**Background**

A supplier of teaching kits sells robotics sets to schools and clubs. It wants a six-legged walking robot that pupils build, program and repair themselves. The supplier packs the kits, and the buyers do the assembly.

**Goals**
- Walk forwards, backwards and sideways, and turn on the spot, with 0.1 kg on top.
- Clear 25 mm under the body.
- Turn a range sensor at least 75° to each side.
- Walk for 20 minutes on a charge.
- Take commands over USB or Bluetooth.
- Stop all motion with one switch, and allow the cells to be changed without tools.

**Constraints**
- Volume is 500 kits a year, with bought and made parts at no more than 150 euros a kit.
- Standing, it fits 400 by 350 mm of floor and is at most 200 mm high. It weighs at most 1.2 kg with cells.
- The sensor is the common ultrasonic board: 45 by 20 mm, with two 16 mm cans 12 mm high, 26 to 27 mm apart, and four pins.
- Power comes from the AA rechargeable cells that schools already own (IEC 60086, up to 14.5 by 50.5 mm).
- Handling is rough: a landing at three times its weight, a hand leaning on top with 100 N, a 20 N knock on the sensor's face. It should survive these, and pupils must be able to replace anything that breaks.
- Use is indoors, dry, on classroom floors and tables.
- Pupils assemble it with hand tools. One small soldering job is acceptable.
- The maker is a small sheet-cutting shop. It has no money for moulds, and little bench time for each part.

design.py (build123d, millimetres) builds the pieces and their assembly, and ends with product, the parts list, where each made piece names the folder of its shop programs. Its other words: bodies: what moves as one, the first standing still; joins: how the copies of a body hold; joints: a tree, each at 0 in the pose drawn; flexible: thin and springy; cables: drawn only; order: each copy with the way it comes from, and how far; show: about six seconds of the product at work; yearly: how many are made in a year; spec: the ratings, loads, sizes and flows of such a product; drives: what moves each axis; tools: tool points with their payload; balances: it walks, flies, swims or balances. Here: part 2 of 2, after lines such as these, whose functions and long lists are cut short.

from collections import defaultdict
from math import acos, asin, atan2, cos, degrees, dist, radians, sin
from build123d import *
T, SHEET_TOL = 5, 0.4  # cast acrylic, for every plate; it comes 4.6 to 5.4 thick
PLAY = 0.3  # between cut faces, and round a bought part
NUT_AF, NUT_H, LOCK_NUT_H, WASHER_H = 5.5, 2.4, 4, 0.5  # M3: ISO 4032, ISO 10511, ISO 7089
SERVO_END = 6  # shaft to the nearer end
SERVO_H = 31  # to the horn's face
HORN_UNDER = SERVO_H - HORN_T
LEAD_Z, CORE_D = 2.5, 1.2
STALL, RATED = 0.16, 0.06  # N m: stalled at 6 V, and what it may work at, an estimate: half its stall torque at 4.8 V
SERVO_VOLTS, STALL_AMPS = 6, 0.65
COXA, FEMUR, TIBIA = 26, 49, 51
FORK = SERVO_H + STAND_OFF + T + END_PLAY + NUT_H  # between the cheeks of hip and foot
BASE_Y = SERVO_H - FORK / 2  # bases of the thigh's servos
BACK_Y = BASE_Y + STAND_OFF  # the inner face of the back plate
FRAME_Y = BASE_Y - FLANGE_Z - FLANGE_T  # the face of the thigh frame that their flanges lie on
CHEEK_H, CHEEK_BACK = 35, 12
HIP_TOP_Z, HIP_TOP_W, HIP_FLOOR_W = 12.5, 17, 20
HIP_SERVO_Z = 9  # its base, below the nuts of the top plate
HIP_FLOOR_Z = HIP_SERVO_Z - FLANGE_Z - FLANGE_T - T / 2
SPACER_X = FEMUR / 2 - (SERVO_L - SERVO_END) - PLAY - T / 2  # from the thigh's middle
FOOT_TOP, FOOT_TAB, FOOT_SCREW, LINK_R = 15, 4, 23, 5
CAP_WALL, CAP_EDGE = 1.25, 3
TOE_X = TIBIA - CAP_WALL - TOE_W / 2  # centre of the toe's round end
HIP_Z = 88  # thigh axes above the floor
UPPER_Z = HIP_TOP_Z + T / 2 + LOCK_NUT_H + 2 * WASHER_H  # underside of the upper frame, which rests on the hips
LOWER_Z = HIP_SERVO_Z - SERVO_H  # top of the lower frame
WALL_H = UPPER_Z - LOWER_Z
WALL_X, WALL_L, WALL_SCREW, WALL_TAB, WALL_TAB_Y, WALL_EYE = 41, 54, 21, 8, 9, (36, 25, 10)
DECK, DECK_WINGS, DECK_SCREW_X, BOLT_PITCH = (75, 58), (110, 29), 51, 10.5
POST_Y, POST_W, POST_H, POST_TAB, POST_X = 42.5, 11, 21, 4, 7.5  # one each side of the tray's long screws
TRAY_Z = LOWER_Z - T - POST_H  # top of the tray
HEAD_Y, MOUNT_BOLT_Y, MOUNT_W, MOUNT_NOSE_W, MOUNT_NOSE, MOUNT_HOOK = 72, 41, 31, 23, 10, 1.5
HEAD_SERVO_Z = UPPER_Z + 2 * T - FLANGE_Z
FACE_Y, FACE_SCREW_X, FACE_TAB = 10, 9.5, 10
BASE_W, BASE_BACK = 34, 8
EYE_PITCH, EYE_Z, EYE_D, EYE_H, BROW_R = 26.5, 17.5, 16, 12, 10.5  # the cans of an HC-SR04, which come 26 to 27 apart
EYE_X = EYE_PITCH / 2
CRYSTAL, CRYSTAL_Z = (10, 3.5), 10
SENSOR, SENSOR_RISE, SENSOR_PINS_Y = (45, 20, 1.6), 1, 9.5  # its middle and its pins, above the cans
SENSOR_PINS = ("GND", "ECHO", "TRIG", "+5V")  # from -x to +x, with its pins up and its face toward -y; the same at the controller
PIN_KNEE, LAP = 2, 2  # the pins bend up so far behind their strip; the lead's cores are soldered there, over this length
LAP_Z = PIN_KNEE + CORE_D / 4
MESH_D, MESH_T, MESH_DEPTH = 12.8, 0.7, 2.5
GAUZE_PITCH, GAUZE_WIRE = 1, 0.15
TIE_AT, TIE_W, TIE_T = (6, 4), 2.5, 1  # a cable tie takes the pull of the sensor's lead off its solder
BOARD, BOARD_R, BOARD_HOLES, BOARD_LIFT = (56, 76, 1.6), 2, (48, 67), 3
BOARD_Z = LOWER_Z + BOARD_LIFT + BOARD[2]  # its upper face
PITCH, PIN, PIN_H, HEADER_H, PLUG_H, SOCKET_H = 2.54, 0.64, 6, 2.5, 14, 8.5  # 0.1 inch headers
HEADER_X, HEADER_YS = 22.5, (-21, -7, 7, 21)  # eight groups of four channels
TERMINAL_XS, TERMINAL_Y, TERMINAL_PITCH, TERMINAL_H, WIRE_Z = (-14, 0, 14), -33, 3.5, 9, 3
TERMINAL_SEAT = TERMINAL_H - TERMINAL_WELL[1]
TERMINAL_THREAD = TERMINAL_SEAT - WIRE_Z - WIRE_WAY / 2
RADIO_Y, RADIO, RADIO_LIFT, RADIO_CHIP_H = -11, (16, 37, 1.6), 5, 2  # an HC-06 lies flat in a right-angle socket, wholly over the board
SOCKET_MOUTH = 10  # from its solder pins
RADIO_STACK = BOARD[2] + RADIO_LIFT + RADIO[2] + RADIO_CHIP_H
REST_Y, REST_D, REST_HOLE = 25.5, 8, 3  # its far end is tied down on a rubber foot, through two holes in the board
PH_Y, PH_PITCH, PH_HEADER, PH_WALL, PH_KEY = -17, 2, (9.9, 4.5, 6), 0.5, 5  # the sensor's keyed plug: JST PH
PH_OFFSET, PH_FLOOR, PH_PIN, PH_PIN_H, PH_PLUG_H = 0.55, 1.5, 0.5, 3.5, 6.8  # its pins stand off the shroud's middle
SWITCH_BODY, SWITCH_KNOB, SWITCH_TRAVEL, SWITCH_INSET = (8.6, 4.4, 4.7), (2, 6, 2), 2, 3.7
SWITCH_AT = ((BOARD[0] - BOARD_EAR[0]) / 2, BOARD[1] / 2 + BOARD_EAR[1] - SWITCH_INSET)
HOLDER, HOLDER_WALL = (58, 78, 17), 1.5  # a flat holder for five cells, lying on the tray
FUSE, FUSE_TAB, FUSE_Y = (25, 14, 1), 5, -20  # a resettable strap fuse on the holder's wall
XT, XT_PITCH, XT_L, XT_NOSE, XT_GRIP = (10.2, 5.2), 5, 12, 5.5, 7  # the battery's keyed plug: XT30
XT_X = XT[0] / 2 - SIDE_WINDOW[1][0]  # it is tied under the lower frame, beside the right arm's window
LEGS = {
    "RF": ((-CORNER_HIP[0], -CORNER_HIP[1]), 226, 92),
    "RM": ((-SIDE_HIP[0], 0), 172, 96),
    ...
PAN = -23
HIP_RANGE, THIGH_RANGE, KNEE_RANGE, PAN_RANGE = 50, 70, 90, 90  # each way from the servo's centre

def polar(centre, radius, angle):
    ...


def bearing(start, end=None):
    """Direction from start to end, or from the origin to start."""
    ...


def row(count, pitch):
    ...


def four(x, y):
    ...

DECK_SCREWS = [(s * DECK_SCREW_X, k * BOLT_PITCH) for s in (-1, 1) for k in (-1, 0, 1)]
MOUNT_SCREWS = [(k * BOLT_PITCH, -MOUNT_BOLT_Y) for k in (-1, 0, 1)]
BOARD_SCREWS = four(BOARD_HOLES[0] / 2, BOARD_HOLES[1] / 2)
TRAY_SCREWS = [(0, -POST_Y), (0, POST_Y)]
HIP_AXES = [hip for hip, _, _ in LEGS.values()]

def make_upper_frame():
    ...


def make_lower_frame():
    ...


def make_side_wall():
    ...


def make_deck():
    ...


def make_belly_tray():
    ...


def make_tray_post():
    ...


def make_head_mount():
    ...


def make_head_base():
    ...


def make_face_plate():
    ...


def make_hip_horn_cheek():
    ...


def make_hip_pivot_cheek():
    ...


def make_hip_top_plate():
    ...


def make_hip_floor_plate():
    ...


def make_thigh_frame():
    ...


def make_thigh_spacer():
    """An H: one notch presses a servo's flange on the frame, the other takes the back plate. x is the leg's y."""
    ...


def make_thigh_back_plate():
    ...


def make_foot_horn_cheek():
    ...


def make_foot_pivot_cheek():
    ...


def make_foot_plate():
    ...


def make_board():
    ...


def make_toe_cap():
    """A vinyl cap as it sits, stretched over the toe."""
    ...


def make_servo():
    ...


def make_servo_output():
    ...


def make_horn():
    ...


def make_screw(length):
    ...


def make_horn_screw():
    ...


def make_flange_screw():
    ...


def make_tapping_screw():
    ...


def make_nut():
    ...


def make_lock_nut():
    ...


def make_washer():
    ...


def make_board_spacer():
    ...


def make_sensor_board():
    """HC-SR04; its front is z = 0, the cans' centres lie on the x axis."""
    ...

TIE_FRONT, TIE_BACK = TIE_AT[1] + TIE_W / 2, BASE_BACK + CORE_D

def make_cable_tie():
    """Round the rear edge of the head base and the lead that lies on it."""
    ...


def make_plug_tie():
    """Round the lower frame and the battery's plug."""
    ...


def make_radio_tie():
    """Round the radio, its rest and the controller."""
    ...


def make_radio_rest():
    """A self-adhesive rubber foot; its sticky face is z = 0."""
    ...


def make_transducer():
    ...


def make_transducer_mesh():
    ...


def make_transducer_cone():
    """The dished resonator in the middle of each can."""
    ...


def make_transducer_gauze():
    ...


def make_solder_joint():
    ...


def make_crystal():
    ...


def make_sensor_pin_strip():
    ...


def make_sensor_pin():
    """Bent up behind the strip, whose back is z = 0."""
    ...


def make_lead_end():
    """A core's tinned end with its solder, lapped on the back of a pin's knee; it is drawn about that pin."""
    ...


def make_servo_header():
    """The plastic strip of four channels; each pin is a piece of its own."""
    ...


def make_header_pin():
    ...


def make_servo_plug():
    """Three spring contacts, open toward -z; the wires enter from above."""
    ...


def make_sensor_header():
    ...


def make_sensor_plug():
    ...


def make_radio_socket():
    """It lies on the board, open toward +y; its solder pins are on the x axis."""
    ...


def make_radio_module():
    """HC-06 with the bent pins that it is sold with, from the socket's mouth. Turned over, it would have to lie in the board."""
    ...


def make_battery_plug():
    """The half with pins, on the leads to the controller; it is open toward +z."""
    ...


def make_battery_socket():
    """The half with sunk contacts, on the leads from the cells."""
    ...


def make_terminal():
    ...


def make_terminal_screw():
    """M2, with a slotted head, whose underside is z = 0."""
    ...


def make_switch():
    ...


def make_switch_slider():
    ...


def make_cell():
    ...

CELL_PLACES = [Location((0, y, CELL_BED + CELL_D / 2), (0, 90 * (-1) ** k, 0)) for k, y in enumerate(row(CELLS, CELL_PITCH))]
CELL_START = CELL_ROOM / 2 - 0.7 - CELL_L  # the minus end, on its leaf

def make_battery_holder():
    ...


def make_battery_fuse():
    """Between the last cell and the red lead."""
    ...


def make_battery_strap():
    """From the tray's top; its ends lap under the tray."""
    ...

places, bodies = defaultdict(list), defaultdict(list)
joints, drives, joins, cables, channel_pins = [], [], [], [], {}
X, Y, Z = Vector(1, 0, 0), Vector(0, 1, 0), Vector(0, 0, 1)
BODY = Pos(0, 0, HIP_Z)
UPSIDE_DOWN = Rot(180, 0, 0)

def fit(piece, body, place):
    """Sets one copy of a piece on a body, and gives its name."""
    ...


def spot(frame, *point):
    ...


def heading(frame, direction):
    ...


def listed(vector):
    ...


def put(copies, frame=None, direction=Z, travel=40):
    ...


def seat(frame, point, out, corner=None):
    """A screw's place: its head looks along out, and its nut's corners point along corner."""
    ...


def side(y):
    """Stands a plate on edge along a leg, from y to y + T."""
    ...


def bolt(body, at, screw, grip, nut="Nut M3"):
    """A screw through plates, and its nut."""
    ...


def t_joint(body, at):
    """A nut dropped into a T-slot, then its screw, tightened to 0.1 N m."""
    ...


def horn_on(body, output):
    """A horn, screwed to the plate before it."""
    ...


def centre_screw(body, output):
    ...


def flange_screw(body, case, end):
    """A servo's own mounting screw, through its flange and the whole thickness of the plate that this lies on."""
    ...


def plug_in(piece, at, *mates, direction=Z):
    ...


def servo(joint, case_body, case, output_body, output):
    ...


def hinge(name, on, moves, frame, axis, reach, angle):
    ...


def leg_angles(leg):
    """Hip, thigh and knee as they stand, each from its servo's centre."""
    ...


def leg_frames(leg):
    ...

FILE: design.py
def hip_output(leg):
    axis = LEGS[leg][0]
    return BODY * Pos(*axis, HIP_SERVO_Z) * Rot(Z=bearing(axis)) * UPSIDE_DOWN


def servo_cases(leg):
    hip, thigh, _ = leg_frames(leg)
    return (hip * Pos(Z=HIP_SERVO_Z) * UPSIDE_DOWN * Rot(Z=-90), thigh * side(BASE_Y - T), thigh * Pos(X=FEMUR) * side(BASE_Y - T) * Rot(Z=180))


def build_leg(leg):
    """The thigh comes first; the hip closes round its upper servo, and the foot round its lower one. Then the thigh is drawn tight."""
    hip, thigh, foot = (f"{leg} {link}" for link in ("hip", "thigh", "foot"))
    H, F, K = leg_frames(leg)
    swing, slope, bend = leg_angles(leg)
    hinge(f"{leg} hip", "body", hip, H, Z, HIP_RANGE, swing)
    hinge(f"{leg} thigh", hip, thigh, F, Y, THIGH_RANGE, slope)
    hinge(f"{leg} knee", thigh, foot, K, Y, KNEE_RANGE, bend)
    hip_case, thigh_case, knee_case = servo_cases(leg)
    across = side(BASE_Y - T) * Rot(Z=90)
    thigh_output, knee_output = H * Pos(X=COXA) * across, K * across
    middle, outside = F * Pos(X=FEMUR / 2), FORK / 2 + T

    hip_servo = [
        put(fit("Hip floor plate", hip, H * Pos(Z=HIP_FLOOR_Z - T / 2))),
        put(servo(f"{leg} hip", hip, hip_case, "body", hip_output(leg)), H),
        flange_screw(hip, hip_case, -1),
    ]
    long_screw, lock_nut = bolt(thigh, seat(middle, (0, FRAME_Y - T, 0), -Y, X), "Screw M3x35", BACK_Y - FRAME_Y + 2 * T, "Lock nut M3")
    steps = [
        put(fit("Thigh frame", thigh, middle * side(FRAME_Y - T))),
        put(servo(f"{leg} thigh", thigh, thigh_case, hip, thigh_output), F, Y),
        put(servo(f"{leg} knee", thigh, knee_case, foot, knee_output), F, Y),
        put([fit("Thigh spacer", thigh, middle * Plane.YZ.offset(s * SPACER_X - T / 2).location) for s in (-1, 1)], F, Y),
        put(fit("Thigh back plate", thigh, middle * Pos(Y=BACK_Y) * Rot(X=-90)), F, Y),
        long_screw,
    ]
    for body, frame, kind, output, pivot_x in ((hip, H, "Hip", thigh_output, COXA), (foot, K, "Foot", knee_output, 0)):
        steps += [
            {"group": f"{body} horn cheek", "steps": [put(fit(f"{kind} horn cheek", body, frame * side(-outside))), *horn_on(body, output)]},
            put(f"@{body} horn cheek", frame, -Y),
            centre_screw(body, output),
        ]
        if kind == "Hip":
            screw_x, screw_z = 0, HIP_TOP_Z
            steps += [
                {"group": f"{body} servo", "steps": hip_servo},
                put(f"@{body} servo", frame, Y, 60),
                put(fit("Hip top plate", body, frame * Pos(Z=HIP_TOP_Z - T / 2)), frame, Y, 60),
            ]
        else:
            screw_x, screw_z = FOOT_SCREW, 0
            plate, cap = fit("Foot plate", body, frame * Pos(Z=-T / 2)), fit("Toe cap", body, frame)
            joins.append([cap, plate, "press"])  # it grips by its stretch, a sixth of its girth
            steps += [put(plate, frame, Y, 60), put(cap, frame, X, 25)]
        pivot_cheek = [put(fit(f"{kind} pivot cheek", body, frame * side(FORK / 2))), *bolt(body, seat(frame, (pivot_x, outside, 0), Y, X), "Pivot screw", T)]
        steps += [{"group": f"{body} pivot cheek", "steps": pivot_cheek}, put(f"@{body} pivot cheek", frame, Y)]
        for s in (-1, 1):
            steps += t_joint(body, seat(frame, (screw_x, s * outside, screw_z), Y * s, Z))
    return [{"group": f"{leg} leg", "steps": [*steps, lock_nut]}, put(f"@{leg} leg", BODY, Z, 80), centre_screw("body", hip_output(leg))]


def build_base():
    """Lower frame with the hip horns and the side walls."""
    steps = [put(fit("Lower frame", "body", BODY * Pos(Z=LOWER_Z - T)))]
    for leg in LEGS:
        steps += horn_on("body", hip_output(leg))
    for s in (-1, 1):
        wall = BODY * Pos(Z=LOWER_Z + WALL_H / 2) * Plane.YZ.offset(s * WALL_X - T / 2).location
        steps.append(put(fit("Side wall", "body", wall), BODY))
        for y in (-WALL_SCREW, WALL_SCREW):
            steps += t_joint("body", seat(BODY, (s * WALL_X, y, LOWER_Z - T), -Z, X * s))
    return steps


def build_controller():
    top = BODY * Pos(Z=BOARD_Z)
    board = fit("Controller", "body", top * Pos(Z=-BOARD[2]))
    headers = []
    for s in (-1, 1):
        for group, y in enumerate(HEADER_YS):
            at = top * Pos(s * HEADER_X, y)
            header = [fit("Servo header", "body", at)]
            for channel, along in enumerate(row(4, PITCH)):
                channel_pins[s, group, channel] = [fit("Header pin", "body", at * Pos(x, along)) for x in row(3, PITCH)]
                header += channel_pins[s, group, channel]
            joins.extend([pin, header[0], "press"] for pin in header[1:])
            headers.append(put(header, BODY))
    blocks = [[fit("Terminal block", "body", at), *(fit("Terminal screw", "body", at * Pos(x, 0, TERMINAL_SEAT)) for x in row(2, TERMINAL_PITCH))]
              for at in (top * Pos(x, TERMINAL_Y) for x in TERMINAL_XS)]
    sockets = [fit("Sensor header", "body", top * Pos(0, PH_Y)), fit("Radio socket", "body", top * Pos(0, RADIO_Y))]
    switch, knob = fit("Main switch", "body", top * Pos(*SWITCH_AT)), top * Pos(*SWITCH_AT) * Pos(SWITCH_TRAVEL / 2, 0, SWITCH_BODY[2] / 2)
    slider = fit("Switch slider", "switch slider", knob)
    joints.append({"name": "main switch", "type": "slide", "on": "body", "moves": "switch slider", "at": listed(knob.position),
                   "axis": [-1, 0, 0], "range": [0, SWITCH_TRAVEL], "holds_by": [slider, switch]})
    joins.extend([part, board, "solder"] for part in (*(block[0] for block in blocks), *sockets, switch, *(pin for pins in channel_pins.values() for pin in pins)))
    units = [put(unit, BODY) for unit in (*blocks, sockets, [switch, slider])]
    steps = [
        put([fit("Board spacer", "body", BODY * Pos(x, y, LOWER_Z)) for x, y in BOARD_SCREWS], BODY),
        {"group": "controller", "steps": [put(board), *headers, *units, *build_radio(top, board)]},
        put("@controller", BODY, Z, 60),
    ]
    for x, y in BOARD_SCREWS:  # from below, so that the board comes out with the legs and the upper frame left on
        steps += bolt("body", seat(BODY, (x, y, LOWER_Z - T), -Z, Y), "Screw M3x14", T + BOARD_LIFT + BOARD[2])
    return steps


def build_radio(top, board):
    """It slides over its rest into the socket, and is tied down before the controller goes in."""
    rest = fit("Radio rest", "body", top * Pos(0, REST_Y) * UPSIDE_DOWN)
    radio = plug_in("Radio module", top * Pos(0, RADIO_Y + SOCKET_MOUTH), "Radio socket-1")
    tie = fit("Radio tie", "body", top * Pos(0, REST_Y, RADIO_STACK / 2 - BOARD[2]) * Rot(Z=90))
    joins.extend([[rest, board, "glue"], [tie, board, "tie"], [tie, *radio["put"], "tie"]])
    return [put(rest, BODY), {"put": radio["put"], "path": [[0, PIN_H + 0.5, 0], [0, 0, 40]]}, put(tie) | {"in_place": "tied"}]


def build_top():
    """Upper frame with the hips' pivot screws and the head's servo."""
    top = UPPER_Z + T
    steps = [put(fit("Upper frame", "body", BODY * Pos(Z=UPPER_Z)))]
    # The body's weight goes from each nut through a thrust washer, which clings to the screw, into the hip's top plate.
    for piece, z, direction in (("Screw M3x14", top, Z), ("Washer M3", UPPER_Z - WASHER_H, -Z), ("Lock nut M3", UPPER_Z - WASHER_H, -Z),
                                ("Thrust washer", HIP_TOP_Z + T / 2, -Z)):
        turn = UPSIDE_DOWN if piece == "Lock nut M3" else Location()
        steps.append(put([fit(piece, "body", BODY * Pos(x, y, z) * turn) for x, y in HIP_AXES], BODY, direction, 20))
    steps.append(put(fit("Head mount", "body", BODY * Pos(Z=top)), BODY))
    for x, y in MOUNT_SCREWS:
        steps += bolt("body", seat(BODY, (x, y, top + T), Z, Y), "Screw M3x14", 2 * T)
    steps += [put(servo("head pan", "body", HEAD_CASE, "head", HEAD_OUTPUT), BODY), flange_screw("body", HEAD_CASE, 1)]
    nuts, screws = zip(*(t_joint("body", seat(BODY, (x, y, top), Z, X * (x / WALL_X))) for x, y in four(WALL_X, WALL_SCREW)))
    return [*nuts, {"group": "top", "steps": steps}, put("@top", BODY), *screws]


def build_deck():
    """It goes on last but for the battery; its nuts come in through the windows of the middle arms."""
    top = BODY * Pos(Z=UPPER_Z + T)
    steps = [put(fit("Deck", "body", top), BODY)]
    for x, y in DECK_SCREWS:
        screw, nut = bolt("body", seat(top, (x, y, T), Z, Y), "Screw M3x14", 2 * T)
        steps += [screw, {"put": nut["put"], "path": [[0, 0, -8], [16 * x / DECK_SCREW_X, -y, 0], [0, 0, 70]]}]
    return steps


def build_head():
    hinge("head pan", "body", "head", HEAD, Z, PAN_RANGE, PAN)
    base, tie = fit("Head base", "head", HEAD), fit("Cable tie", "head", HEAD * Pos(TIE_AT[0], (TIE_FRONT + TIE_BACK) / 2, T / 2))
    neck = [put(base), *horn_on("head", HEAD_OUTPUT)]
    face = fit("Face plate", "head", HEAD * side(-FACE_Y - T))
    sensor = [fit("Sensor board", "head", SENSOR_FRONT), fit("Sensor crystal", "head", SENSOR_FRONT * Pos(0, CRYSTAL_Z - EYE_Z))]
    sensor += [fit("Transducer", "head", SENSOR_FRONT * Pos(s * EYE_X, 0)) for s in (-1, 1)]
    for piece, z in (("Transducer mesh", 0), ("Transducer cone", MESH_T), ("Transducer gauze", MESH_DEPTH - 2 * GAUZE_WIRE)):
        sensor += [fit(piece, "head", SENSOR_FRONT * Pos(s * EYE_X, 0, EYE_H - MESH_DEPTH + z)) for s in (-1, 1)]
    sensor += [fit("Solder joint", "head", SENSOR_FRONT * Pos(x, SENSOR_PINS_Y)) for x in row(4, PITCH)]
    pins, ends = ([fit(piece, "head", SENSOR_PIN_ROW * Pos(X=x)) for x in row(4, PITCH)] for piece in ("Sensor pin", "Lead end"))
    sensor += [fit("Sensor pin strip", "head", SENSOR_PIN_ROW * Pos(Z=HEADER_H)), *pins]
    joins.extend([end, pin, "solder"] for end, pin in zip(ends, pins))
    joins.extend([[tie, base, "tie"], [sensor[0], face, "glue"]])  # clear double-sided tape holds the board flat on the plate
    steps = [
        {"group": "neck", "steps": neck}, put("@neck", BODY), centre_screw("head", HEAD_OUTPUT),
        {"group": "sensor", "steps": [put(sensor), put(ends, HEAD, Y, 10)]},  # its lead is soldered on at the bench
        {"group": "face", "steps": [put(face), put("@sensor", HEAD, Y, 30)]}, put("@face", HEAD, -Y),
    ]
    for s in (-1, 1):
        steps += t_joint("head", seat(HEAD, (s * FACE_SCREW_X, -FACE_Y - T, T / 2), -Y, Z))
    return steps + [put(tie) | {"in_place": "tied"}]


def build_tray():
    """It hangs on two long screws, and stays on when the cells are changed."""
    tray = fit("Belly tray", "body", TRAY_TOP * Pos(Z=-T))
    posts = [fit("Tray post", "body", TRAY_TOP * Pos(x, y, POST_H / 2) * side(-T / 2)) for x, y in four(POST_X, POST_Y)]
    steps = [put(posts, BODY, -Z), put(tray, BODY, -Z)]
    for x, y in TRAY_SCREWS:
        steps += bolt("body", seat(TRAY_TOP, (x, y, -T), -Z, X), "Screw M3x35", POST_H + 2 * T)
    plug = fit("Battery plug", "body", BATTERY_PLUG)
    tie = fit("Plug tie", "body", BODY * Pos(XT_X, 0, LOWER_Z - (T + XT[1]) / 2) * Rot(Z=90))
    joins.extend([tie, held, "tie"] for held in (plug, "Lower frame-1"))
    return steps + [put(plug, BODY, -Z), put(tie) | {"in_place": "tied"}]


def build_battery():
    """The holder slides in from the robot's left, between the posts; then it is strapped down and plugged in."""
    holder = fit("Battery holder", "body", TRAY_TOP)
    fuse = fit("Battery fuse", "body", TRAY_TOP * Pos(HOLDER[0] / 2, FUSE_Y, HOLDER[2] / 2) * Plane.YZ.location)
    cells = [fit("Cell", "body", TRAY_TOP * place * Pos(Z=CELL_START)) for place in CELL_PLACES]
    strap = fit("Battery strap", "body", TRAY_TOP)
    joins.extend([cell, holder, "snap"] for cell in cells)
    joins.extend([strap, held, "tie"] for held in (holder, "Belly tray-1"))
    return [{"group": "battery", "steps": [put([holder, fuse]), put(cells, BODY)]}, put("@battery", BODY, X, 70),
            put(strap) | {"in_place": "tied"}, plug_in("Battery socket", BATTERY_PLUG, "Battery plug-1") | {"travel": XT_NOSE + 2}]


TRAY_TOP = BODY * Pos(Z=TRAY_Z)
BATTERY_PLUG = BODY * Pos(XT_X, -XT_L / 2, LOWER_Z - T - XT[1] / 2) * Rot(X=90)
HEAD_CASE = BODY * Pos(0, -HEAD_Y, HEAD_SERVO_Z) * Rot(Z=90)
HEAD_OUTPUT = BODY * Pos(0, -HEAD_Y, HEAD_SERVO_Z) * Rot(Z=PAN)
HEAD = HEAD_OUTPUT * Pos(Z=SERVO_H)
SENSOR_FRONT = HEAD * Pos(0, -FACE_Y, EYE_Z) * Rot(90, 0, 0)
SENSOR_PIN_ROW = SENSOR_FRONT * Pos(0, SENSOR_PINS_Y, -SENSOR[2] - HEADER_H)


# ================================================================ leads
# The servos' leads slide freely through the hips. No way is longer than 250 mm anywhere in the joints' ranges; the rest of each
# 260 mm lead is bunched between the frames
SERVO_CORES = ("#4a2412 plastic", "#c8281a plastic", "#f07818 plastic")
SENSOR_CORES = [{"+5V": "#c8281a plastic", "TRIG": "#f07818 plastic", "ECHO": "#e0b020 plastic", "GND": "#4a2412 plastic"}[pin] for pin in SENSOR_PINS]
BATTERY_CORES, BATTERY_CORE_D = ("black plastic", "#c0182a plastic"), 2
LANE = 4.5  # between the three leads of a leg, one above the other
HEAD_CHANNEL = (1, 0, 3)
KNEE_LEAD_Y = {"RF": 18, "LF": -15}  # how far to one side the knee's lead hangs under the thigh
# The leads of hip and thigh have length to spare, and loop: each leg's header (side, group), their channels there, and their way to it.
LEAD_WAYS = {
    "RF": (1, 0, (2, 1), [(-42, -42, 9), (-12, -50, -4), (12, -50, 2), (HEADER_X, -34, 10.5)]),
    "RM": (-1, 2, (0, 1), [(-78, 21, -2), (-67, 36, -4), (-59, 19, 0)]),
    "RB": (-1, 3, (1, 2), [(-18, 70, -3), (-8, 52, 5), (-HEADER_X + 1, 34, 10.5)]),
    "LF": (1, 1, (3, 2), [(60, -48, -2), (82, -36, -4), (62, -14, 0)]),
    "LM": (1, 2, (2, 1), [(79, 14, -2), (69, 33, -4), (58, 20, 0)]),
    "LB": (1, 3, (1, 2), [(54, 44, -3), (36, 58, 3), (22, 50, 7), (HEADER_X, 35, 10.5)]),
}
# The knee's lead runs under those two, straight to the nearest header of its own side.
KNEE_WAYS = {
    "RF": (-1, 0, (0,), [(-48, -46, 1), (-29, -31, 10)]),
    "RM": (-1, 2, (2,), [(-68, 11, 0)]),
    "RB": (-1, 3, (3,), [(-36, 56, 1), (-25, 33, 10)]),
    "LF": (1, 0, (0,), [(47, -49, 1), (29, -31, 10)]),
    "LM": (1, 2, (0,), [(68, -6, 0)]),
    "LB": (1, 3, (3,), [(48, 46, 1), (29, 31, 10)]),
}


def via(body, frame, point, direction=None):
    return body, spot(frame, *point), direction and heading(frame, direction).normalized()


def ribbon(cores, route, lies, d=CORE_D):
    """A flat lead along a route; lies gives the step from core to core at its ends, and wherever else it is held flat."""
    points = [point for _, point, _ in route]
    ways = [way or ((points[k + 1] - point).normalized() + (point - points[k - 1]).normalized()).normalized() for k, (_, point, way) in enumerate(route)]
    steps = {k % len(route): step for k, step in lies.items()}
    held = sorted(steps)
    for start, end in zip(held, held[1:]):  # it twists evenly from one such place to the next
        across, run = [steps[start].normalized()], [0]
        for k in range(start, end):
            turn = ways[k].cross(ways[k + 1])
            across.append(across[-1].rotate(Axis((0, 0, 0), turn), ways[k].get_angle(ways[k + 1])) if turn.length > 1e-6 else across[-1])
            run.append(run[-1] + (points[k + 1] - points[k]).length)
        twist = across[-1].get_signed_angle(steps[end], ways[end])
        for k in range(1, end - start):
            steps[start + k] = across[k].rotate(Axis((0, 0, 0), ways[start + k]), twist * run[k] / run[-1]) * d
    for finish, place in zip(cores, row(len(cores), 1)):
        through = [[body, listed(point + steps[k] * place), listed(ways[k])] for k, (body, point, _) in enumerate(route)]
        cables.append({"d": d, "finish": finish, "through": through})


def servo_lead(body, case, route, s, group, channel):
    """From the servo's case to a plug on its channel; ground is the outermost pin."""
    at = BODY * Pos(s * HEADER_X, HEADER_YS[group] + row(4, PITCH)[channel], BOARD_Z + HEADER_H)
    route = [via(body, case, (-SERVO_END, 0, LEAD_Z), -X), *route, via("body", at, (0, 0, PLUG_H - 1), -Z)]
    ribbon(SERVO_CORES, route, {0: heading(case, Y) * CORE_D, -1: X * -s * PITCH})
    return plug_in("Servo plug", at, *channel_pins[s, group, channel])


def wire_legs():
    steps = []
    for leg in LEGS:
        hip, thigh = f"{leg} hip", f"{leg} thigh"
        H, F, _ = leg_frames(leg)
        sag = KNEE_LEAD_Y.get(leg, 10)
        routes = (
            [via(hip, H, (-7.5, -13.5, 6.5), -X), via(hip, H, (-CHEEK_BACK, -13.5, 6.5), -X)],
            [via(thigh, F, (-12.5, 2.5, 0), -Y), via(hip, H, (11, -8, 4.5)), via(hip, H, (2, -13, 2), -X), via(hip, H, (-CHEEK_BACK, -13, 2), -X)],
            [via(thigh, F, (FEMUR + 12.5, 2.5, -2), Vector(0, -3, -1)), via(thigh, F, (FEMUR + 5.5, -3, -10), Vector(-4, 1, -2)),
             via(thigh, F, (34, sag, -17)), via(thigh, F, (18, sag / 2, -18)), via(hip, H, (16, -12, -9)), via(hip, H, (6, -15, -3), -X), via(hip, H, (-CHEEK_BACK, -14, -2.5), -X)],
        )
        ends = [(s, group, channel, way) for s, group, channels, way in (LEAD_WAYS[leg], KNEE_WAYS[leg]) for channel in channels]
        for lane, (body, case, route, (s, group, channel, way)) in enumerate(zip((hip, thigh, thigh), servo_cases(leg), routes, ends)):
            route += [via("body", BODY * Pos(Z=(1 - lane) * LANE), point) for point in way]
            if group in (1, 2):  # through the window of a side wall
                y = HEADER_YS[group] + row(4, PITCH)[channel]
                route += [via("body", BODY, (s * (WALL_X + 4), y, 6 - 2 * lane)), via("body", BODY, (s * (HEADER_X + 9), y, 7.5), X * -s)]
            steps.append(servo_lead(body, case, route, s, group, channel))
    return steps


def wire_head():
    """Both plugs go in through the upper frame's window, before the deck closes it."""
    loop = [(-0.5, -86, 8), (-1, -87, -12), (9, -80, -24), (29, -66, -8), (31, -50, 13), (31, -28, 13), (27, -18.5, 8)]
    pan_plug = servo_lead("body", HEAD_CASE, [via("body", BODY, point) for point in loop], *HEAD_CHANNEL)

    # each core of the sensor's lead is soldered to the knee of its pin, behind the board, which leaves the pins' tips bare
    at, tied, slot = BODY * Pos(0, PH_Y, BOARD_Z + PH_FLOOR), BASE_BACK + CORE_D / 2, (TERMINAL_XS[-1], TERMINAL_Y)
    route = [via("head", SENSOR_PIN_ROW, (0, -LAP, -LAP_Z), -Y), via("head", HEAD, (-5, tied, 10), -Z),
             via("head", HEAD, (TIE_AT[0] - 3, tied, T / 2), X), via("head", HEAD, (TIE_AT[0] + 3, tied, T / 2), X),
             via("head", HEAD, (19, 15, T / 2), X + Y * 2), via("body", BODY, (18, -42, 47)),
             via("body", BODY, (*slot, UPPER_Z + 2 * T), -Z), via("body", BODY, (*slot, UPPER_Z), -Z),
             via("body", BODY, (6, -24, 8)), via("body", at, (0, 0, PH_PLUG_H - 1), -Z)]
    ribbon(SENSOR_CORES, route, {0: heading(HEAD, X) * PITCH, 2: Z * CORE_D, 3: Z * CORE_D, 6: X * CORE_D, 7: X * CORE_D, -1: X * PH_PITCH})
    return [pan_plug, plug_in("Sensor plug", at, "Sensor header-1")]


def wire_battery():
    """The holder's leads cross the front to its half of the plug. Those of the tied half stay in the terminal block."""
    tags = via("body", TRAY_TOP, (HOLDER[0] / 2 - BATTERY_CORE_D, -HOLDER[1] / 2, HOLDER[2] / 2 + 1), -Y)
    across = [via("body", BODY, point) for point in ((24, -49, -36), (14, -54, -32), (0, -53.5, -29.5), (-22, -49, -31), (-44, -35, -31))]
    ribbon(BATTERY_CORES, [tags, *across, via("body", BATTERY_PLUG, (0, 0, XT_GRIP - 1), -Z)],
           {0: Z * 7, 2: Z * BATTERY_CORE_D, -1: X * XT_PITCH}, BATTERY_CORE_D)
    loop = [via("body", BATTERY_PLUG, point, way) for point, way in (((0, 0, 1 - XT_L), -Z), ((0, -7, -7 - XT_L), -Y), ((0, -14, -XT_L), Z))]
    way = [via("body", BODY, point) for point in ((-51, -24, -42), (-41, -47, -38), (-17, -62, -25))]
    block = [via("body", BODY, (0, y, BOARD_Z + WIRE_Z), Y) for y in (-47, TERMINAL_Y + 1)]
    ribbon(BATTERY_CORES, loop + way + block, {0: X * XT_PITCH, 2: X * BATTERY_CORE_D, 6: X * -TERMINAL_PITCH, -1: X * -TERMINAL_PITCH}, BATTERY_CORE_D)


order = build_base() + build_controller() + build_tray()
for name in LEGS:
    order += build_leg(name)
order += wire_legs() + build_top() + build_head() + wire_head() + build_deck() + build_battery()
wire_battery()

if __name__ == "__main__":
    upper_frame, lower_frame, side_wall, deck = make_upper_frame(), make_lower_frame(), make_side_wall(), make_deck()
    belly_tray, tray_post, controller = make_belly_tray(), make_tray_post(), make_board()
    head_mount, head_base, face_plate = make_head_mount(), make_head_base(), make_face_plate()
    hip_horn_cheek, hip_pivot_cheek = make_hip_horn_cheek(), make_hip_pivot_cheek()
    hip_top_plate, hip_floor_plate = make_hip_top_plate(), make_hip_floor_plate()
    thigh_frame, thigh_spacer, thigh_back_plate = make_thigh_frame(), make_thigh_spacer(), make_thigh_back_plate()
    foot_horn_cheek, foot_pivot_cheek, foot_plate = make_foot_horn_cheek(), make_foot_pivot_cheek(), make_foot_plate()
    toe_cap, servo_case, servo_output, horn = make_toe_cap(), make_servo(), make_servo_output(), make_horn()
    screw_12, screw_14, screw_35, nut = make_screw(12), make_screw(14), make_screw(35), make_nut()

    lock_nut, washer, switch, switch_slider = make_lock_nut(), make_washer(), make_switch(), make_switch_slider()
    horn_screw, mounting_screw = make_horn_screw(), make_flange_screw()
    tapping_screw, board_spacer, lead_tie, plug_tie = make_tapping_screw(), make_board_spacer(), make_cable_tie(), make_plug_tie()
    sensor_board, transducer, transducer_mesh = make_sensor_board(), make_transducer(), make_transducer_mesh()
    crystal, sensor_pin_strip, sensor_pin = make_crystal(), make_sensor_pin_strip(), make_sensor_pin()
    transducer_cone, transducer_gauze, solder_joint = make_transducer_cone(), make_transducer_gauze(), make_solder_joint()
    sensor_plug, sensor_header, lead_end = make_sensor_plug(), make_sensor_header(), make_lead_end()
    servo_header, servo_plug, terminal = make_servo_header(), make_servo_plug(), make_terminal()
    header_pin, terminal_screw = make_header_pin(), make_terminal_screw()
    radio_socket, radio_module, battery_holder, cell = make_radio_socket(), make_radio_module(), make_battery_holder(), make_cell()
    radio_rest, radio_tie = make_radio_rest(), make_radio_tie()
    battery_fuse, battery_strap = make_battery_fuse(), make_battery_strap()
    battery_plug, battery_socket = make_battery_plug(), make_battery_socket()

    assembly = Compound(children=[
        *[place * lower_frame for place in places["Lower frame"]],  # Lower frame
        *[place * upper_frame for place in places["Upper frame"]],  # Upper frame
        *[place * side_wall for place in places["Side wall"]],  # Side wall
        *[place * deck for place in places["Deck"]],  # Deck
        *[place * belly_tray for place in places["Belly tray"]],  # Belly tray
        *[place * tray_post for place in places["Tray post"]],  # Tray post
        *[place * head_mount for place in places["Head mount"]],  # Head mount
        *[place * head_base for place in places["Head base"]],  # Head base
        *[place * face_plate for place in places["Face plate"]],  # Face plate
        *[place * hip_horn_cheek for place in places["Hip horn cheek"]],  # Hip horn cheek
        *[place * hip_pivot_cheek for place in places["Hip pivot cheek"]],  # Hip pivot cheek
        *[place * hip_top_plate for place in places["Hip top plate"]],  # Hip top plate
        *[place * hip_floor_plate for place in places["Hip floor plate"]],  # Hip floor plate
        *[place * thigh_frame for place in places["Thigh frame"]],  # Thigh frame
        *[place * thigh_spacer for place in places["Thigh spacer"]],  # Thigh spacer
        *[place * thigh_back_plate for place in places["Thigh back plate"]],  # Thigh back plate
        *[place * foot_horn_cheek for place in places["Foot horn cheek"]],  # Foot horn cheek
        *[place * foot_pivot_cheek for place in places["Foot pivot cheek"]],  # Foot pivot cheek
        *[place * foot_plate for place in places["Foot plate"]],  # Foot plate
        *[place * toe_cap for place in places["Toe cap"]],  # Toe cap
        *[place * servo_case for place in places["Servo"]],  # Servo
        *[place * servo_output for place in places["Servo output"]],  # Servo output
        *[place * horn for place in places["Horn"]],  # Horn
        *[place * horn_screw for place in places["Horn screw"]],  # Horn screw
        *[place * tapping_screw for place in places["Tapping screw"]],  # Tapping screw
        *[place * mounting_screw for place in places["Flange screw"]],  # Flange screw
        *[place * screw_12 for place in places["Screw M3x12"]],  # Screw M3x12
        *[place * screw_12 for place in places["Pivot screw"]],  # Pivot screw
        *[place * screw_14 for place in places["Screw M3x14"]],  # Screw M3x14
        *[place * screw_35 for place in places["Screw M3x35"]],  # Screw M3x35
        *[place * nut for place in places["Nut M3"]],  # Nut M3
        *[place * lock_nut for place in places["Lock nut M3"]],  # Lock nut M3
        *[place * washer for place in places["Washer M3"]],  # Washer M3
        *[place * washer for place in places["Thrust washer"]],  # Thrust washer
        *[place * switch for place in places["Main switch"]],  # Main switch
        *[place * switch_slider for place in places["Switch slider"]],  # Switch slider
        *[place * controller for place in places["Controller"]],  # Controller
        *[place * board_spacer for place in places["Board spacer"]],  # Board spacer
        *[place * servo_header for place in places["Servo header"]],  # Servo header
        *[place * header_pin for place in places["Header pin"]],  # Header pin
        *[place * servo_plug for place in places["Servo plug"]],  # Servo plug
        *[place * terminal for place in places["Terminal block"]],  # Terminal block
        *[place * terminal_screw for place in places["Terminal screw"]],  # Terminal screw
        *[place * sensor_header for place in places["Sensor header"]],  # Sensor header
        *[place * sensor_plug for place in places["Sensor plug"]],  # Sensor plug
        *[place * lead_end for place in places["Lead end"]],  # Lead end
        *[place * radio_socket for place in places["Radio socket"]],  # Radio socket
        *[place * radio_module for place in places["Radio module"]],  # Radio module
        *[place * radio_rest for place in places["Radio rest"]],  # Radio rest
        *[place * radio_tie for place in places["Radio tie"]],  # Radio tie
        *[place * sensor_board for place in places["Sensor board"]],  # Sensor board
        *[place * transducer for place in places["Transducer"]],  # Transducer
        *[place * transducer_mesh for place in places["Transducer mesh"]],  # Transducer mesh
        *[place * transducer_cone for place in places["Transducer cone"]],  # Transducer cone
        *[place * transducer_gauze for place in places["Transducer gauze"]],  # Transducer gauze
        *[place * crystal for place in places["Sensor crystal"]],  # Sensor crystal
        *[place * sensor_pin_strip for place in places["Sensor pin strip"]],  # Sensor pin strip
        *[place * sensor_pin for place in places["Sensor pin"]],  # Sensor pin
        *[place * solder_joint for place in places["Solder joint"]],  # Solder joint
        *[place * lead_tie for place in places["Cable tie"]],  # Cable tie
        *[place * plug_tie for place in places["Plug tie"]],  # Plug tie
        *[place * battery_holder for place in places["Battery holder"]],  # Battery holder
        *[place * battery_fuse for place in places["Battery fuse"]],  # Battery fuse
        *[place * battery_strap for place in places["Battery strap"]],  # Battery strap
        *[place * battery_plug for place in places["Battery plug"]],  # Battery plug
        *[place * battery_socket for place in places["Battery socket"]],  # Battery socket
        *[place * cell for place in places["Cell"]],  # Cell
    ])


def stance(angles):
    return {f"{leg} {joint}": round(angle - drawn, 1) for leg in angles
            for joint, angle, drawn in zip(("hip", "thigh", "knee"), angles[leg], leg_angles(leg))}


def walking_toe(leg, ahead):
    """A toe's place in the walk, from its hip axis."""
    arm = bearing(LEGS[leg][0])
    out = SIDE_TOE if leg in PAIRS[0] else CORNER_TOE
    return polar(polar((0, 0), out, 45 * round(arm / 45)), ahead, -90)


def standing_toe(leg):
    toe = spot(leg_frames(leg)[2], SHANK, 0, 0) - Vector(LEGS[leg][0])
    return toe.X, toe.Y


def reach(leg, toe, lift=0):
    """The leg's angles that set its toe there, so far above the floor."""
    target = (dist((0, 0), toe) - COXA, HIP_Z - CAP_EDGE - PLAY - lift)  # outward and down from the thigh axis
    bend = degrees(acos((dist((0, 0), target)**2 - FEMUR**2 - SHANK**2) / (2 * FEMUR * SHANK)))
    return (bearing(toe) - bearing(LEGS[leg][0]) + 180) % 360 - 180, bearing(target) - bearing(polar((FEMUR, 0), SHANK, bend)), bend


def step(targets, lifted, seconds, home=False):
    """Two moves that bring these toes to their targets: the lifted ones through the air, while the others push the body on."""
    halfway = {leg: [(a + b) / 2 for a, b in zip(toes[leg], toe)] for leg, toe in targets.items()}
    toes.update(targets)
    show.append({"move": stance({leg: reach(leg, toe, LIFT * (leg in lifted)) for leg, toe in halfway.items()}), "seconds": seconds})
    show.append({"move": stance({leg: leg_angles(leg) if home else reach(leg, toe) for leg, toe in targets.items()}), "seconds": seconds})


# It walks with each toe halfway between thigh axis and knee, so that the two servos share the load: 0.062 N m at most, and a tenth
# more with the payload. It leaves its wide stance, and returns to it, by opposite pairs of legs, so that no loaded toe is dragged;
# the first such step asks 0.069 N m for half a second.
CORNER_TOE, SIDE_TOE, STRIDE, LIFT, SHANK = 44, 41, 20, 16, TIBIA - CAP_EDGE
PAIRS, TRIPODS = (("RM", "LM"), ("RF", "LB"), ("LF", "RB")), (("RF", "LM", "RB"), ("LF", "RM", "LB"))
show, toes = [], {leg: standing_toe(leg) for leg in LEGS}
for pair, look in zip(PAIRS, ((30, 70), (0, -70), (-35, 0))):
    step({leg: walking_toe(leg, 0) for leg in pair}, pair, 0.25)
    for move, angle in zip(show[-2:], look):
        move["move"]["head pan"] = angle - PAN
for swinging, end in zip(TRIPODS * 3, (STRIDE / 2,) * 5 + (0,)):
    step({leg: walking_toe(leg, end if leg in swinging else -end) for leg in LEGS}, swinging, 0.25)
show += [{"move": stance({"RF": (swing, -45, 20)}), "seconds": seconds} for swing, seconds in ((25, 0.45), (-20, 0.25), (25, 0.25))]
show += [{"move": stance({"RF": reach("RF", toes["RF"], lift)}) | {"head pan": 0}, "seconds": seconds} for lift, seconds in ((LIFT, 0.35), (0, 0.15))]
for pair in PAIRS[::-1]:
    step({leg: standing_toe(leg) for leg in pair}, pair, 0.25, home=True)

PLATES = [
    "Lower frame", "Upper frame", "Side wall", "Deck", "Belly tray", "Tray post", "Head mount", "Head base", "Face plate",
    "Hip horn cheek", "Hip pivot cheek", "Hip top plate", "Hip floor plate", "Thigh frame", "Thigh spacer", "Thigh back plate",
    "Foot horn cheek", "Foot pivot cheek", "Foot plate",
]
SERVO = "hobby servo 9 g HXT900 size with metal gears, 4.8 to 6 V, 0.16 N m, with 260 mm lead"
SWITCH = "slide switch OS102011MA1Q, 12 V 0.1 A"
HEADER = "pin header 3 x 4, 2.54 mm, 3 A"
RANGER = "ultrasonic sensor HC-SR04, 5 V 15 mA"
SENSOR_LEAD = "keyed plug JST PHR-4, 2 A, with 200 mm lead of four 26 AWG cores, ends stripped and tinned"
TERMINAL = "screw terminal block 2 pole, 3.5 mm, 17 A"
CASE = "battery holder 5 x AA, nickel-plated bronze leaf contacts 6 A, with resettable fuse LR4-600 and 1 mm2 leads"
TIE = {"bought": "cable tie 2.5 x 100", "material": "PA6", "finish": "black plastic", "flexible": True, "grams": 0.1}

product = {
    "name": "Hexy hexapod robot kit",
    "yearly": 500,
    "pieces": {
        **{plate: {"folder": plate.lower().replace(" ", "_"), "material": "acrylic", "finish": "#fa6a0a translucent plastic"} for plate in PLATES},
        "Controller": {"folder": "controller", "material": "FR4", "finish": "black plastic"},
        "Toe cap": {"bought": "vinyl end cap 7 x 18", "material": "rubber", "finish": "black rubber", "grams": 0.7},
        "Servo": {"bought": SERVO, "material": "PC", "finish": "#14207a plastic", "grams": 12.9},
        "Servo output": {"bought": SERVO, "material": "brass C260", "finish": "brass", "grams": 1.3,
                         "threads": [{"male": False, "d": 2, "pitch": 0.4, "from": [0, 0, HORN_UNDER], "to": [0, 0, HORN_UNDER - 5]}]},
        "Horn": {"bought": "two-arm servo horn, 21 teeth", "material": "PA6", "finish": "white plastic", "grams": 0.3},
        "Horn screw": {"bought": "ISO7045 M2x5"},
        "Tapping screw": {"bought": "TAPPING 2.2x6"},
        "Flange screw": {"bought": "TAPPING 2x8"},
        # Plain nuts get a drop of thread lock for plastics, which is no piece here; anaerobic kinds craze acrylic
        "Screw M3x12": {"bought": "ISO7045 M3x12"},
        "Pivot screw": {"bought": "ISO7045 M3x12 with nylon locking patch"},
        "Screw M3x14": {"bought": "ISO7045 M3x14"},
        "Screw M3x35": {"bought": "ISO7045 M3x35"},
        "Nut M3": {"bought": "ISO4032 M3"},
        "Lock nut M3": {"bought": "ISO10511 M3"},
        "Washer M3": {"bought": "ISO7089 M3"},
        "Thrust washer": {"bought": "nylon retaining washer for M3, 7 x 0.5", "material": "PA6", "finish": "white plastic", "grams": 0.02},
        "Main switch": {"bought": SWITCH, "material": "steel DC01", "finish": "zinc steel", "grams": 0.5},
        "Switch slider": {"bought": SWITCH, "material": "PA6", "finish": "black plastic", "grams": 0.1},
        "Board spacer": {"bought": "nylon spacer 6 x 3.2 x 3", "material": "PA6", "finish": "white plastic", "grams": 0.1},
        "Servo header": {"bought": HEADER, "material": "PBT-GF30", "finish": "black plastic", "grams": 0.25},
        "Header pin": {"bought": HEADER, "material": "brass C260", "finish": "brass", "grams": 0.04},
        "Servo plug": {"bought": "servo plug JR 3 pole, 3 A", "material": "PA6", "finish": "black plastic", "grams": 0.4},
        "Sensor plug": {"bought": SENSOR_LEAD, "material": "PA6", "finish": "white plastic", "grams": 0.2},
        "Battery plug": {"bought": "keyed plug XT30U-M, 15 A, with 1 mm2 leads", "material": "PA6", "finish": "black plastic", "grams": 1},
        "Battery socket": {"bought": "keyed socket XT30U-F, 15 A", "material": "PA6", "finish": "black plastic", "grams": 1},
        "Terminal block": {"bought": TERMINAL, "material": "PA6", "finish": "#3d8a3d plastic", "grams": 1,
                           "threads": [{"male": False, "d": 2, "pitch": 0.4, "from": [x, 0, TERMINAL_SEAT], "to": [x, 0, TERMINAL_SEAT - TERMINAL_THREAD]}
                                       for x in row(2, TERMINAL_PITCH)]},
        "Sensor header": {"bought": "shrouded header JST B4B-PH-K, 2 A", "material": "brass C260", "finish": "white plastic", "grams": 0.3},
        "Radio socket": {"bought": "right-angle socket strip 1 x 4, 2.54 mm", "material": "phosphor bronze", "finish": "black plastic", "grams": 0.4},
        "Terminal screw": {"bought": TERMINAL, "material": "cold-heading steel C10C", "finish": "zinc steel", "grams": 0.1,
                           "threads": [{"male": True, "d": 2, "pitch": 0.4, "from": [0, 0, 0], "to": [0, 0, -TERMINAL_THREAD]}]},
        "Radio module": {"bought": "Bluetooth serial module HC-06, 5 V 40 mA", "material": "FR4", "finish": "#1a3a8c plastic", "grams": 3.5},
        "Sensor board": {"bought": RANGER, "material": "FR4", "finish": "#101c4a plastic", "grams": 4},
        "Transducer": {"bought": RANGER, "material": "aluminium 1050-H14", "finish": "aluminium", "grams": 1.8},
        "Transducer mesh": {"bought": RANGER, "material": "stainless steel 304", "finish": "#26241f paint", "grams": 0.1},
        "Transducer cone": {"bought": RANGER, "material": "aluminium 1050-H14", "finish": "#6e6a60 paint", "grams": 0.02},
        "Transducer gauze": {"bought": RANGER, "material": "stainless steel 304", "finish": "#4a463e paint", "grams": 0.03},
        "Sensor crystal": {"bought": RANGER, "material": "steel DC01", "finish": "zinc steel", "grams": 0.5},
        "Sensor pin strip": {"bought": RANGER, "material": "PBT-GF30", "finish": "black plastic", "grams": 0.1},
        "Sensor pin": {"bought": RANGER, "material": "brass C260", "finish": "zinc steel", "grams": 0.04},
        "Solder joint": {"bought": RANGER, "material": "brass C260", "finish": "zinc steel", "grams": 0.02},
        "Lead end": {"bought": SENSOR_LEAD, "material": "copper", "finish": "zinc steel", "grams": 0.02},
        "Cable tie": TIE,
        "Plug tie": TIE,
        "Radio tie": TIE,
        "Radio rest": {"bought": "FOOT 8x5"},
        "Battery holder": {"bought": CASE, "material": "PP", "finish": "black plastic", "grams": 20},
        "Battery fuse": {"bought": CASE, "material": "nickel silver", "finish": "black plastic", "grams": 1},
        "Battery strap": {"bought": "hook-and-loop strap 10 x 200", "material": "PA6", "finish": "black plastic", "flexible": True, "grams": 1},
        "Cell": {"bought": "CELL AA NiMH, 1.2 V 2000 mAh", "grams": 27},
    },
    "bodies": dict(bodies),
    "joins": joins,
    "joints": joints,
    "drives": drives,
    "tools": [{"on": "Deck-1", "at": [0, 0, HIP_Z + UPPER_Z + 2 * T], "payload_kg": 0.1}],
    "balances": True,
    # Pack: five NiMH cells, 6 V (7.2 V freshly charged) and 2 Ah, give 3 to 5 A walking, for half an hour, and 12.4 A at most,
    # with all servos stalled. The holder's resettable fuse guards its contacts and leads: it holds 6 A, and passes that peak for
    # some seconds. From there 1 mm2 leads and the keyed plug go to the middle terminal block, the only inlet, ahead of the board's
    # 15 A fuse, a MOSFET that blocks swapped leads, and the main switch's MOSFET. A 6 V bench supply takes the pack's place at
    # the keyed plug, so the two never meet. The switch is the stop: it cuts all drives.
    # Servo rail: the switched pack itself, with no regulator. A hobby servo's 6 V rating is the nominal voltage of five such cells;
    # through their 0.2 ohm, fresh ones give 6.6 to 6.2 V for the first minutes of a walk. Both MOSFETs are fully on, 3 milliohms
    # each: 0.08 W each at 5 A, and 0.5 W at 12.4 A.
    # Outlets: the two outer terminal blocks give that rail to accessories, 0.5 A in all, through a resettable fuse and a diode,
    # which lets nothing flow back to the cells.
    # Logic rail: a step-up converter holds 5.6 V while the pack sags as far as 2.5 V, and a regulator behind it gives 5 V, 150 mA to
    # the microcontroller, the shift registers, the radio and the sensor. The switched pack or USB feeds it, each through a diode.
    # USB: a TVS array at the socket clamps both data lines and VBUS; with no cable in, 2 kilohms drain what its diode leaks back.
    # Each servo (0.25 A running, 0.65 A stalled) has its amplifier and potentiometer inside, and its own three-core lead to
    # a channel of the controller: brown ground, red 6 V, orange pulses. The sensor's cores are ground, echo, trigger and 5 V.
    "cables": cables,
    "order": order,
    "show": show,
    "spec": {
        "grams": 1080,
        "volts": SERVO_VOLTS,
        "loads": [
            {"on": "Foot plate-2", "newtons": 14, "way": [0, 0, 1], "at": listed(spot(leg_frames("RM")[2], TOE_X, 0, 0))},
            {"on": "Deck-1", "newtons": 100, "way": [0, 0, -1], "at": [0, 0, HIP_Z + UPPER_Z + 2 * T]},
            {"on": "Face plate-1", "newtons": 20, "way": listed(heading(HEAD, Y)), "at": listed(spot(HEAD, 0, -FACE_Y - T, EYE_Z))},
            *({"joint": f"RM {joint}", "newton_metres": STALL} for joint in ("hip", "thigh", "knee")),
        ],
    },
}
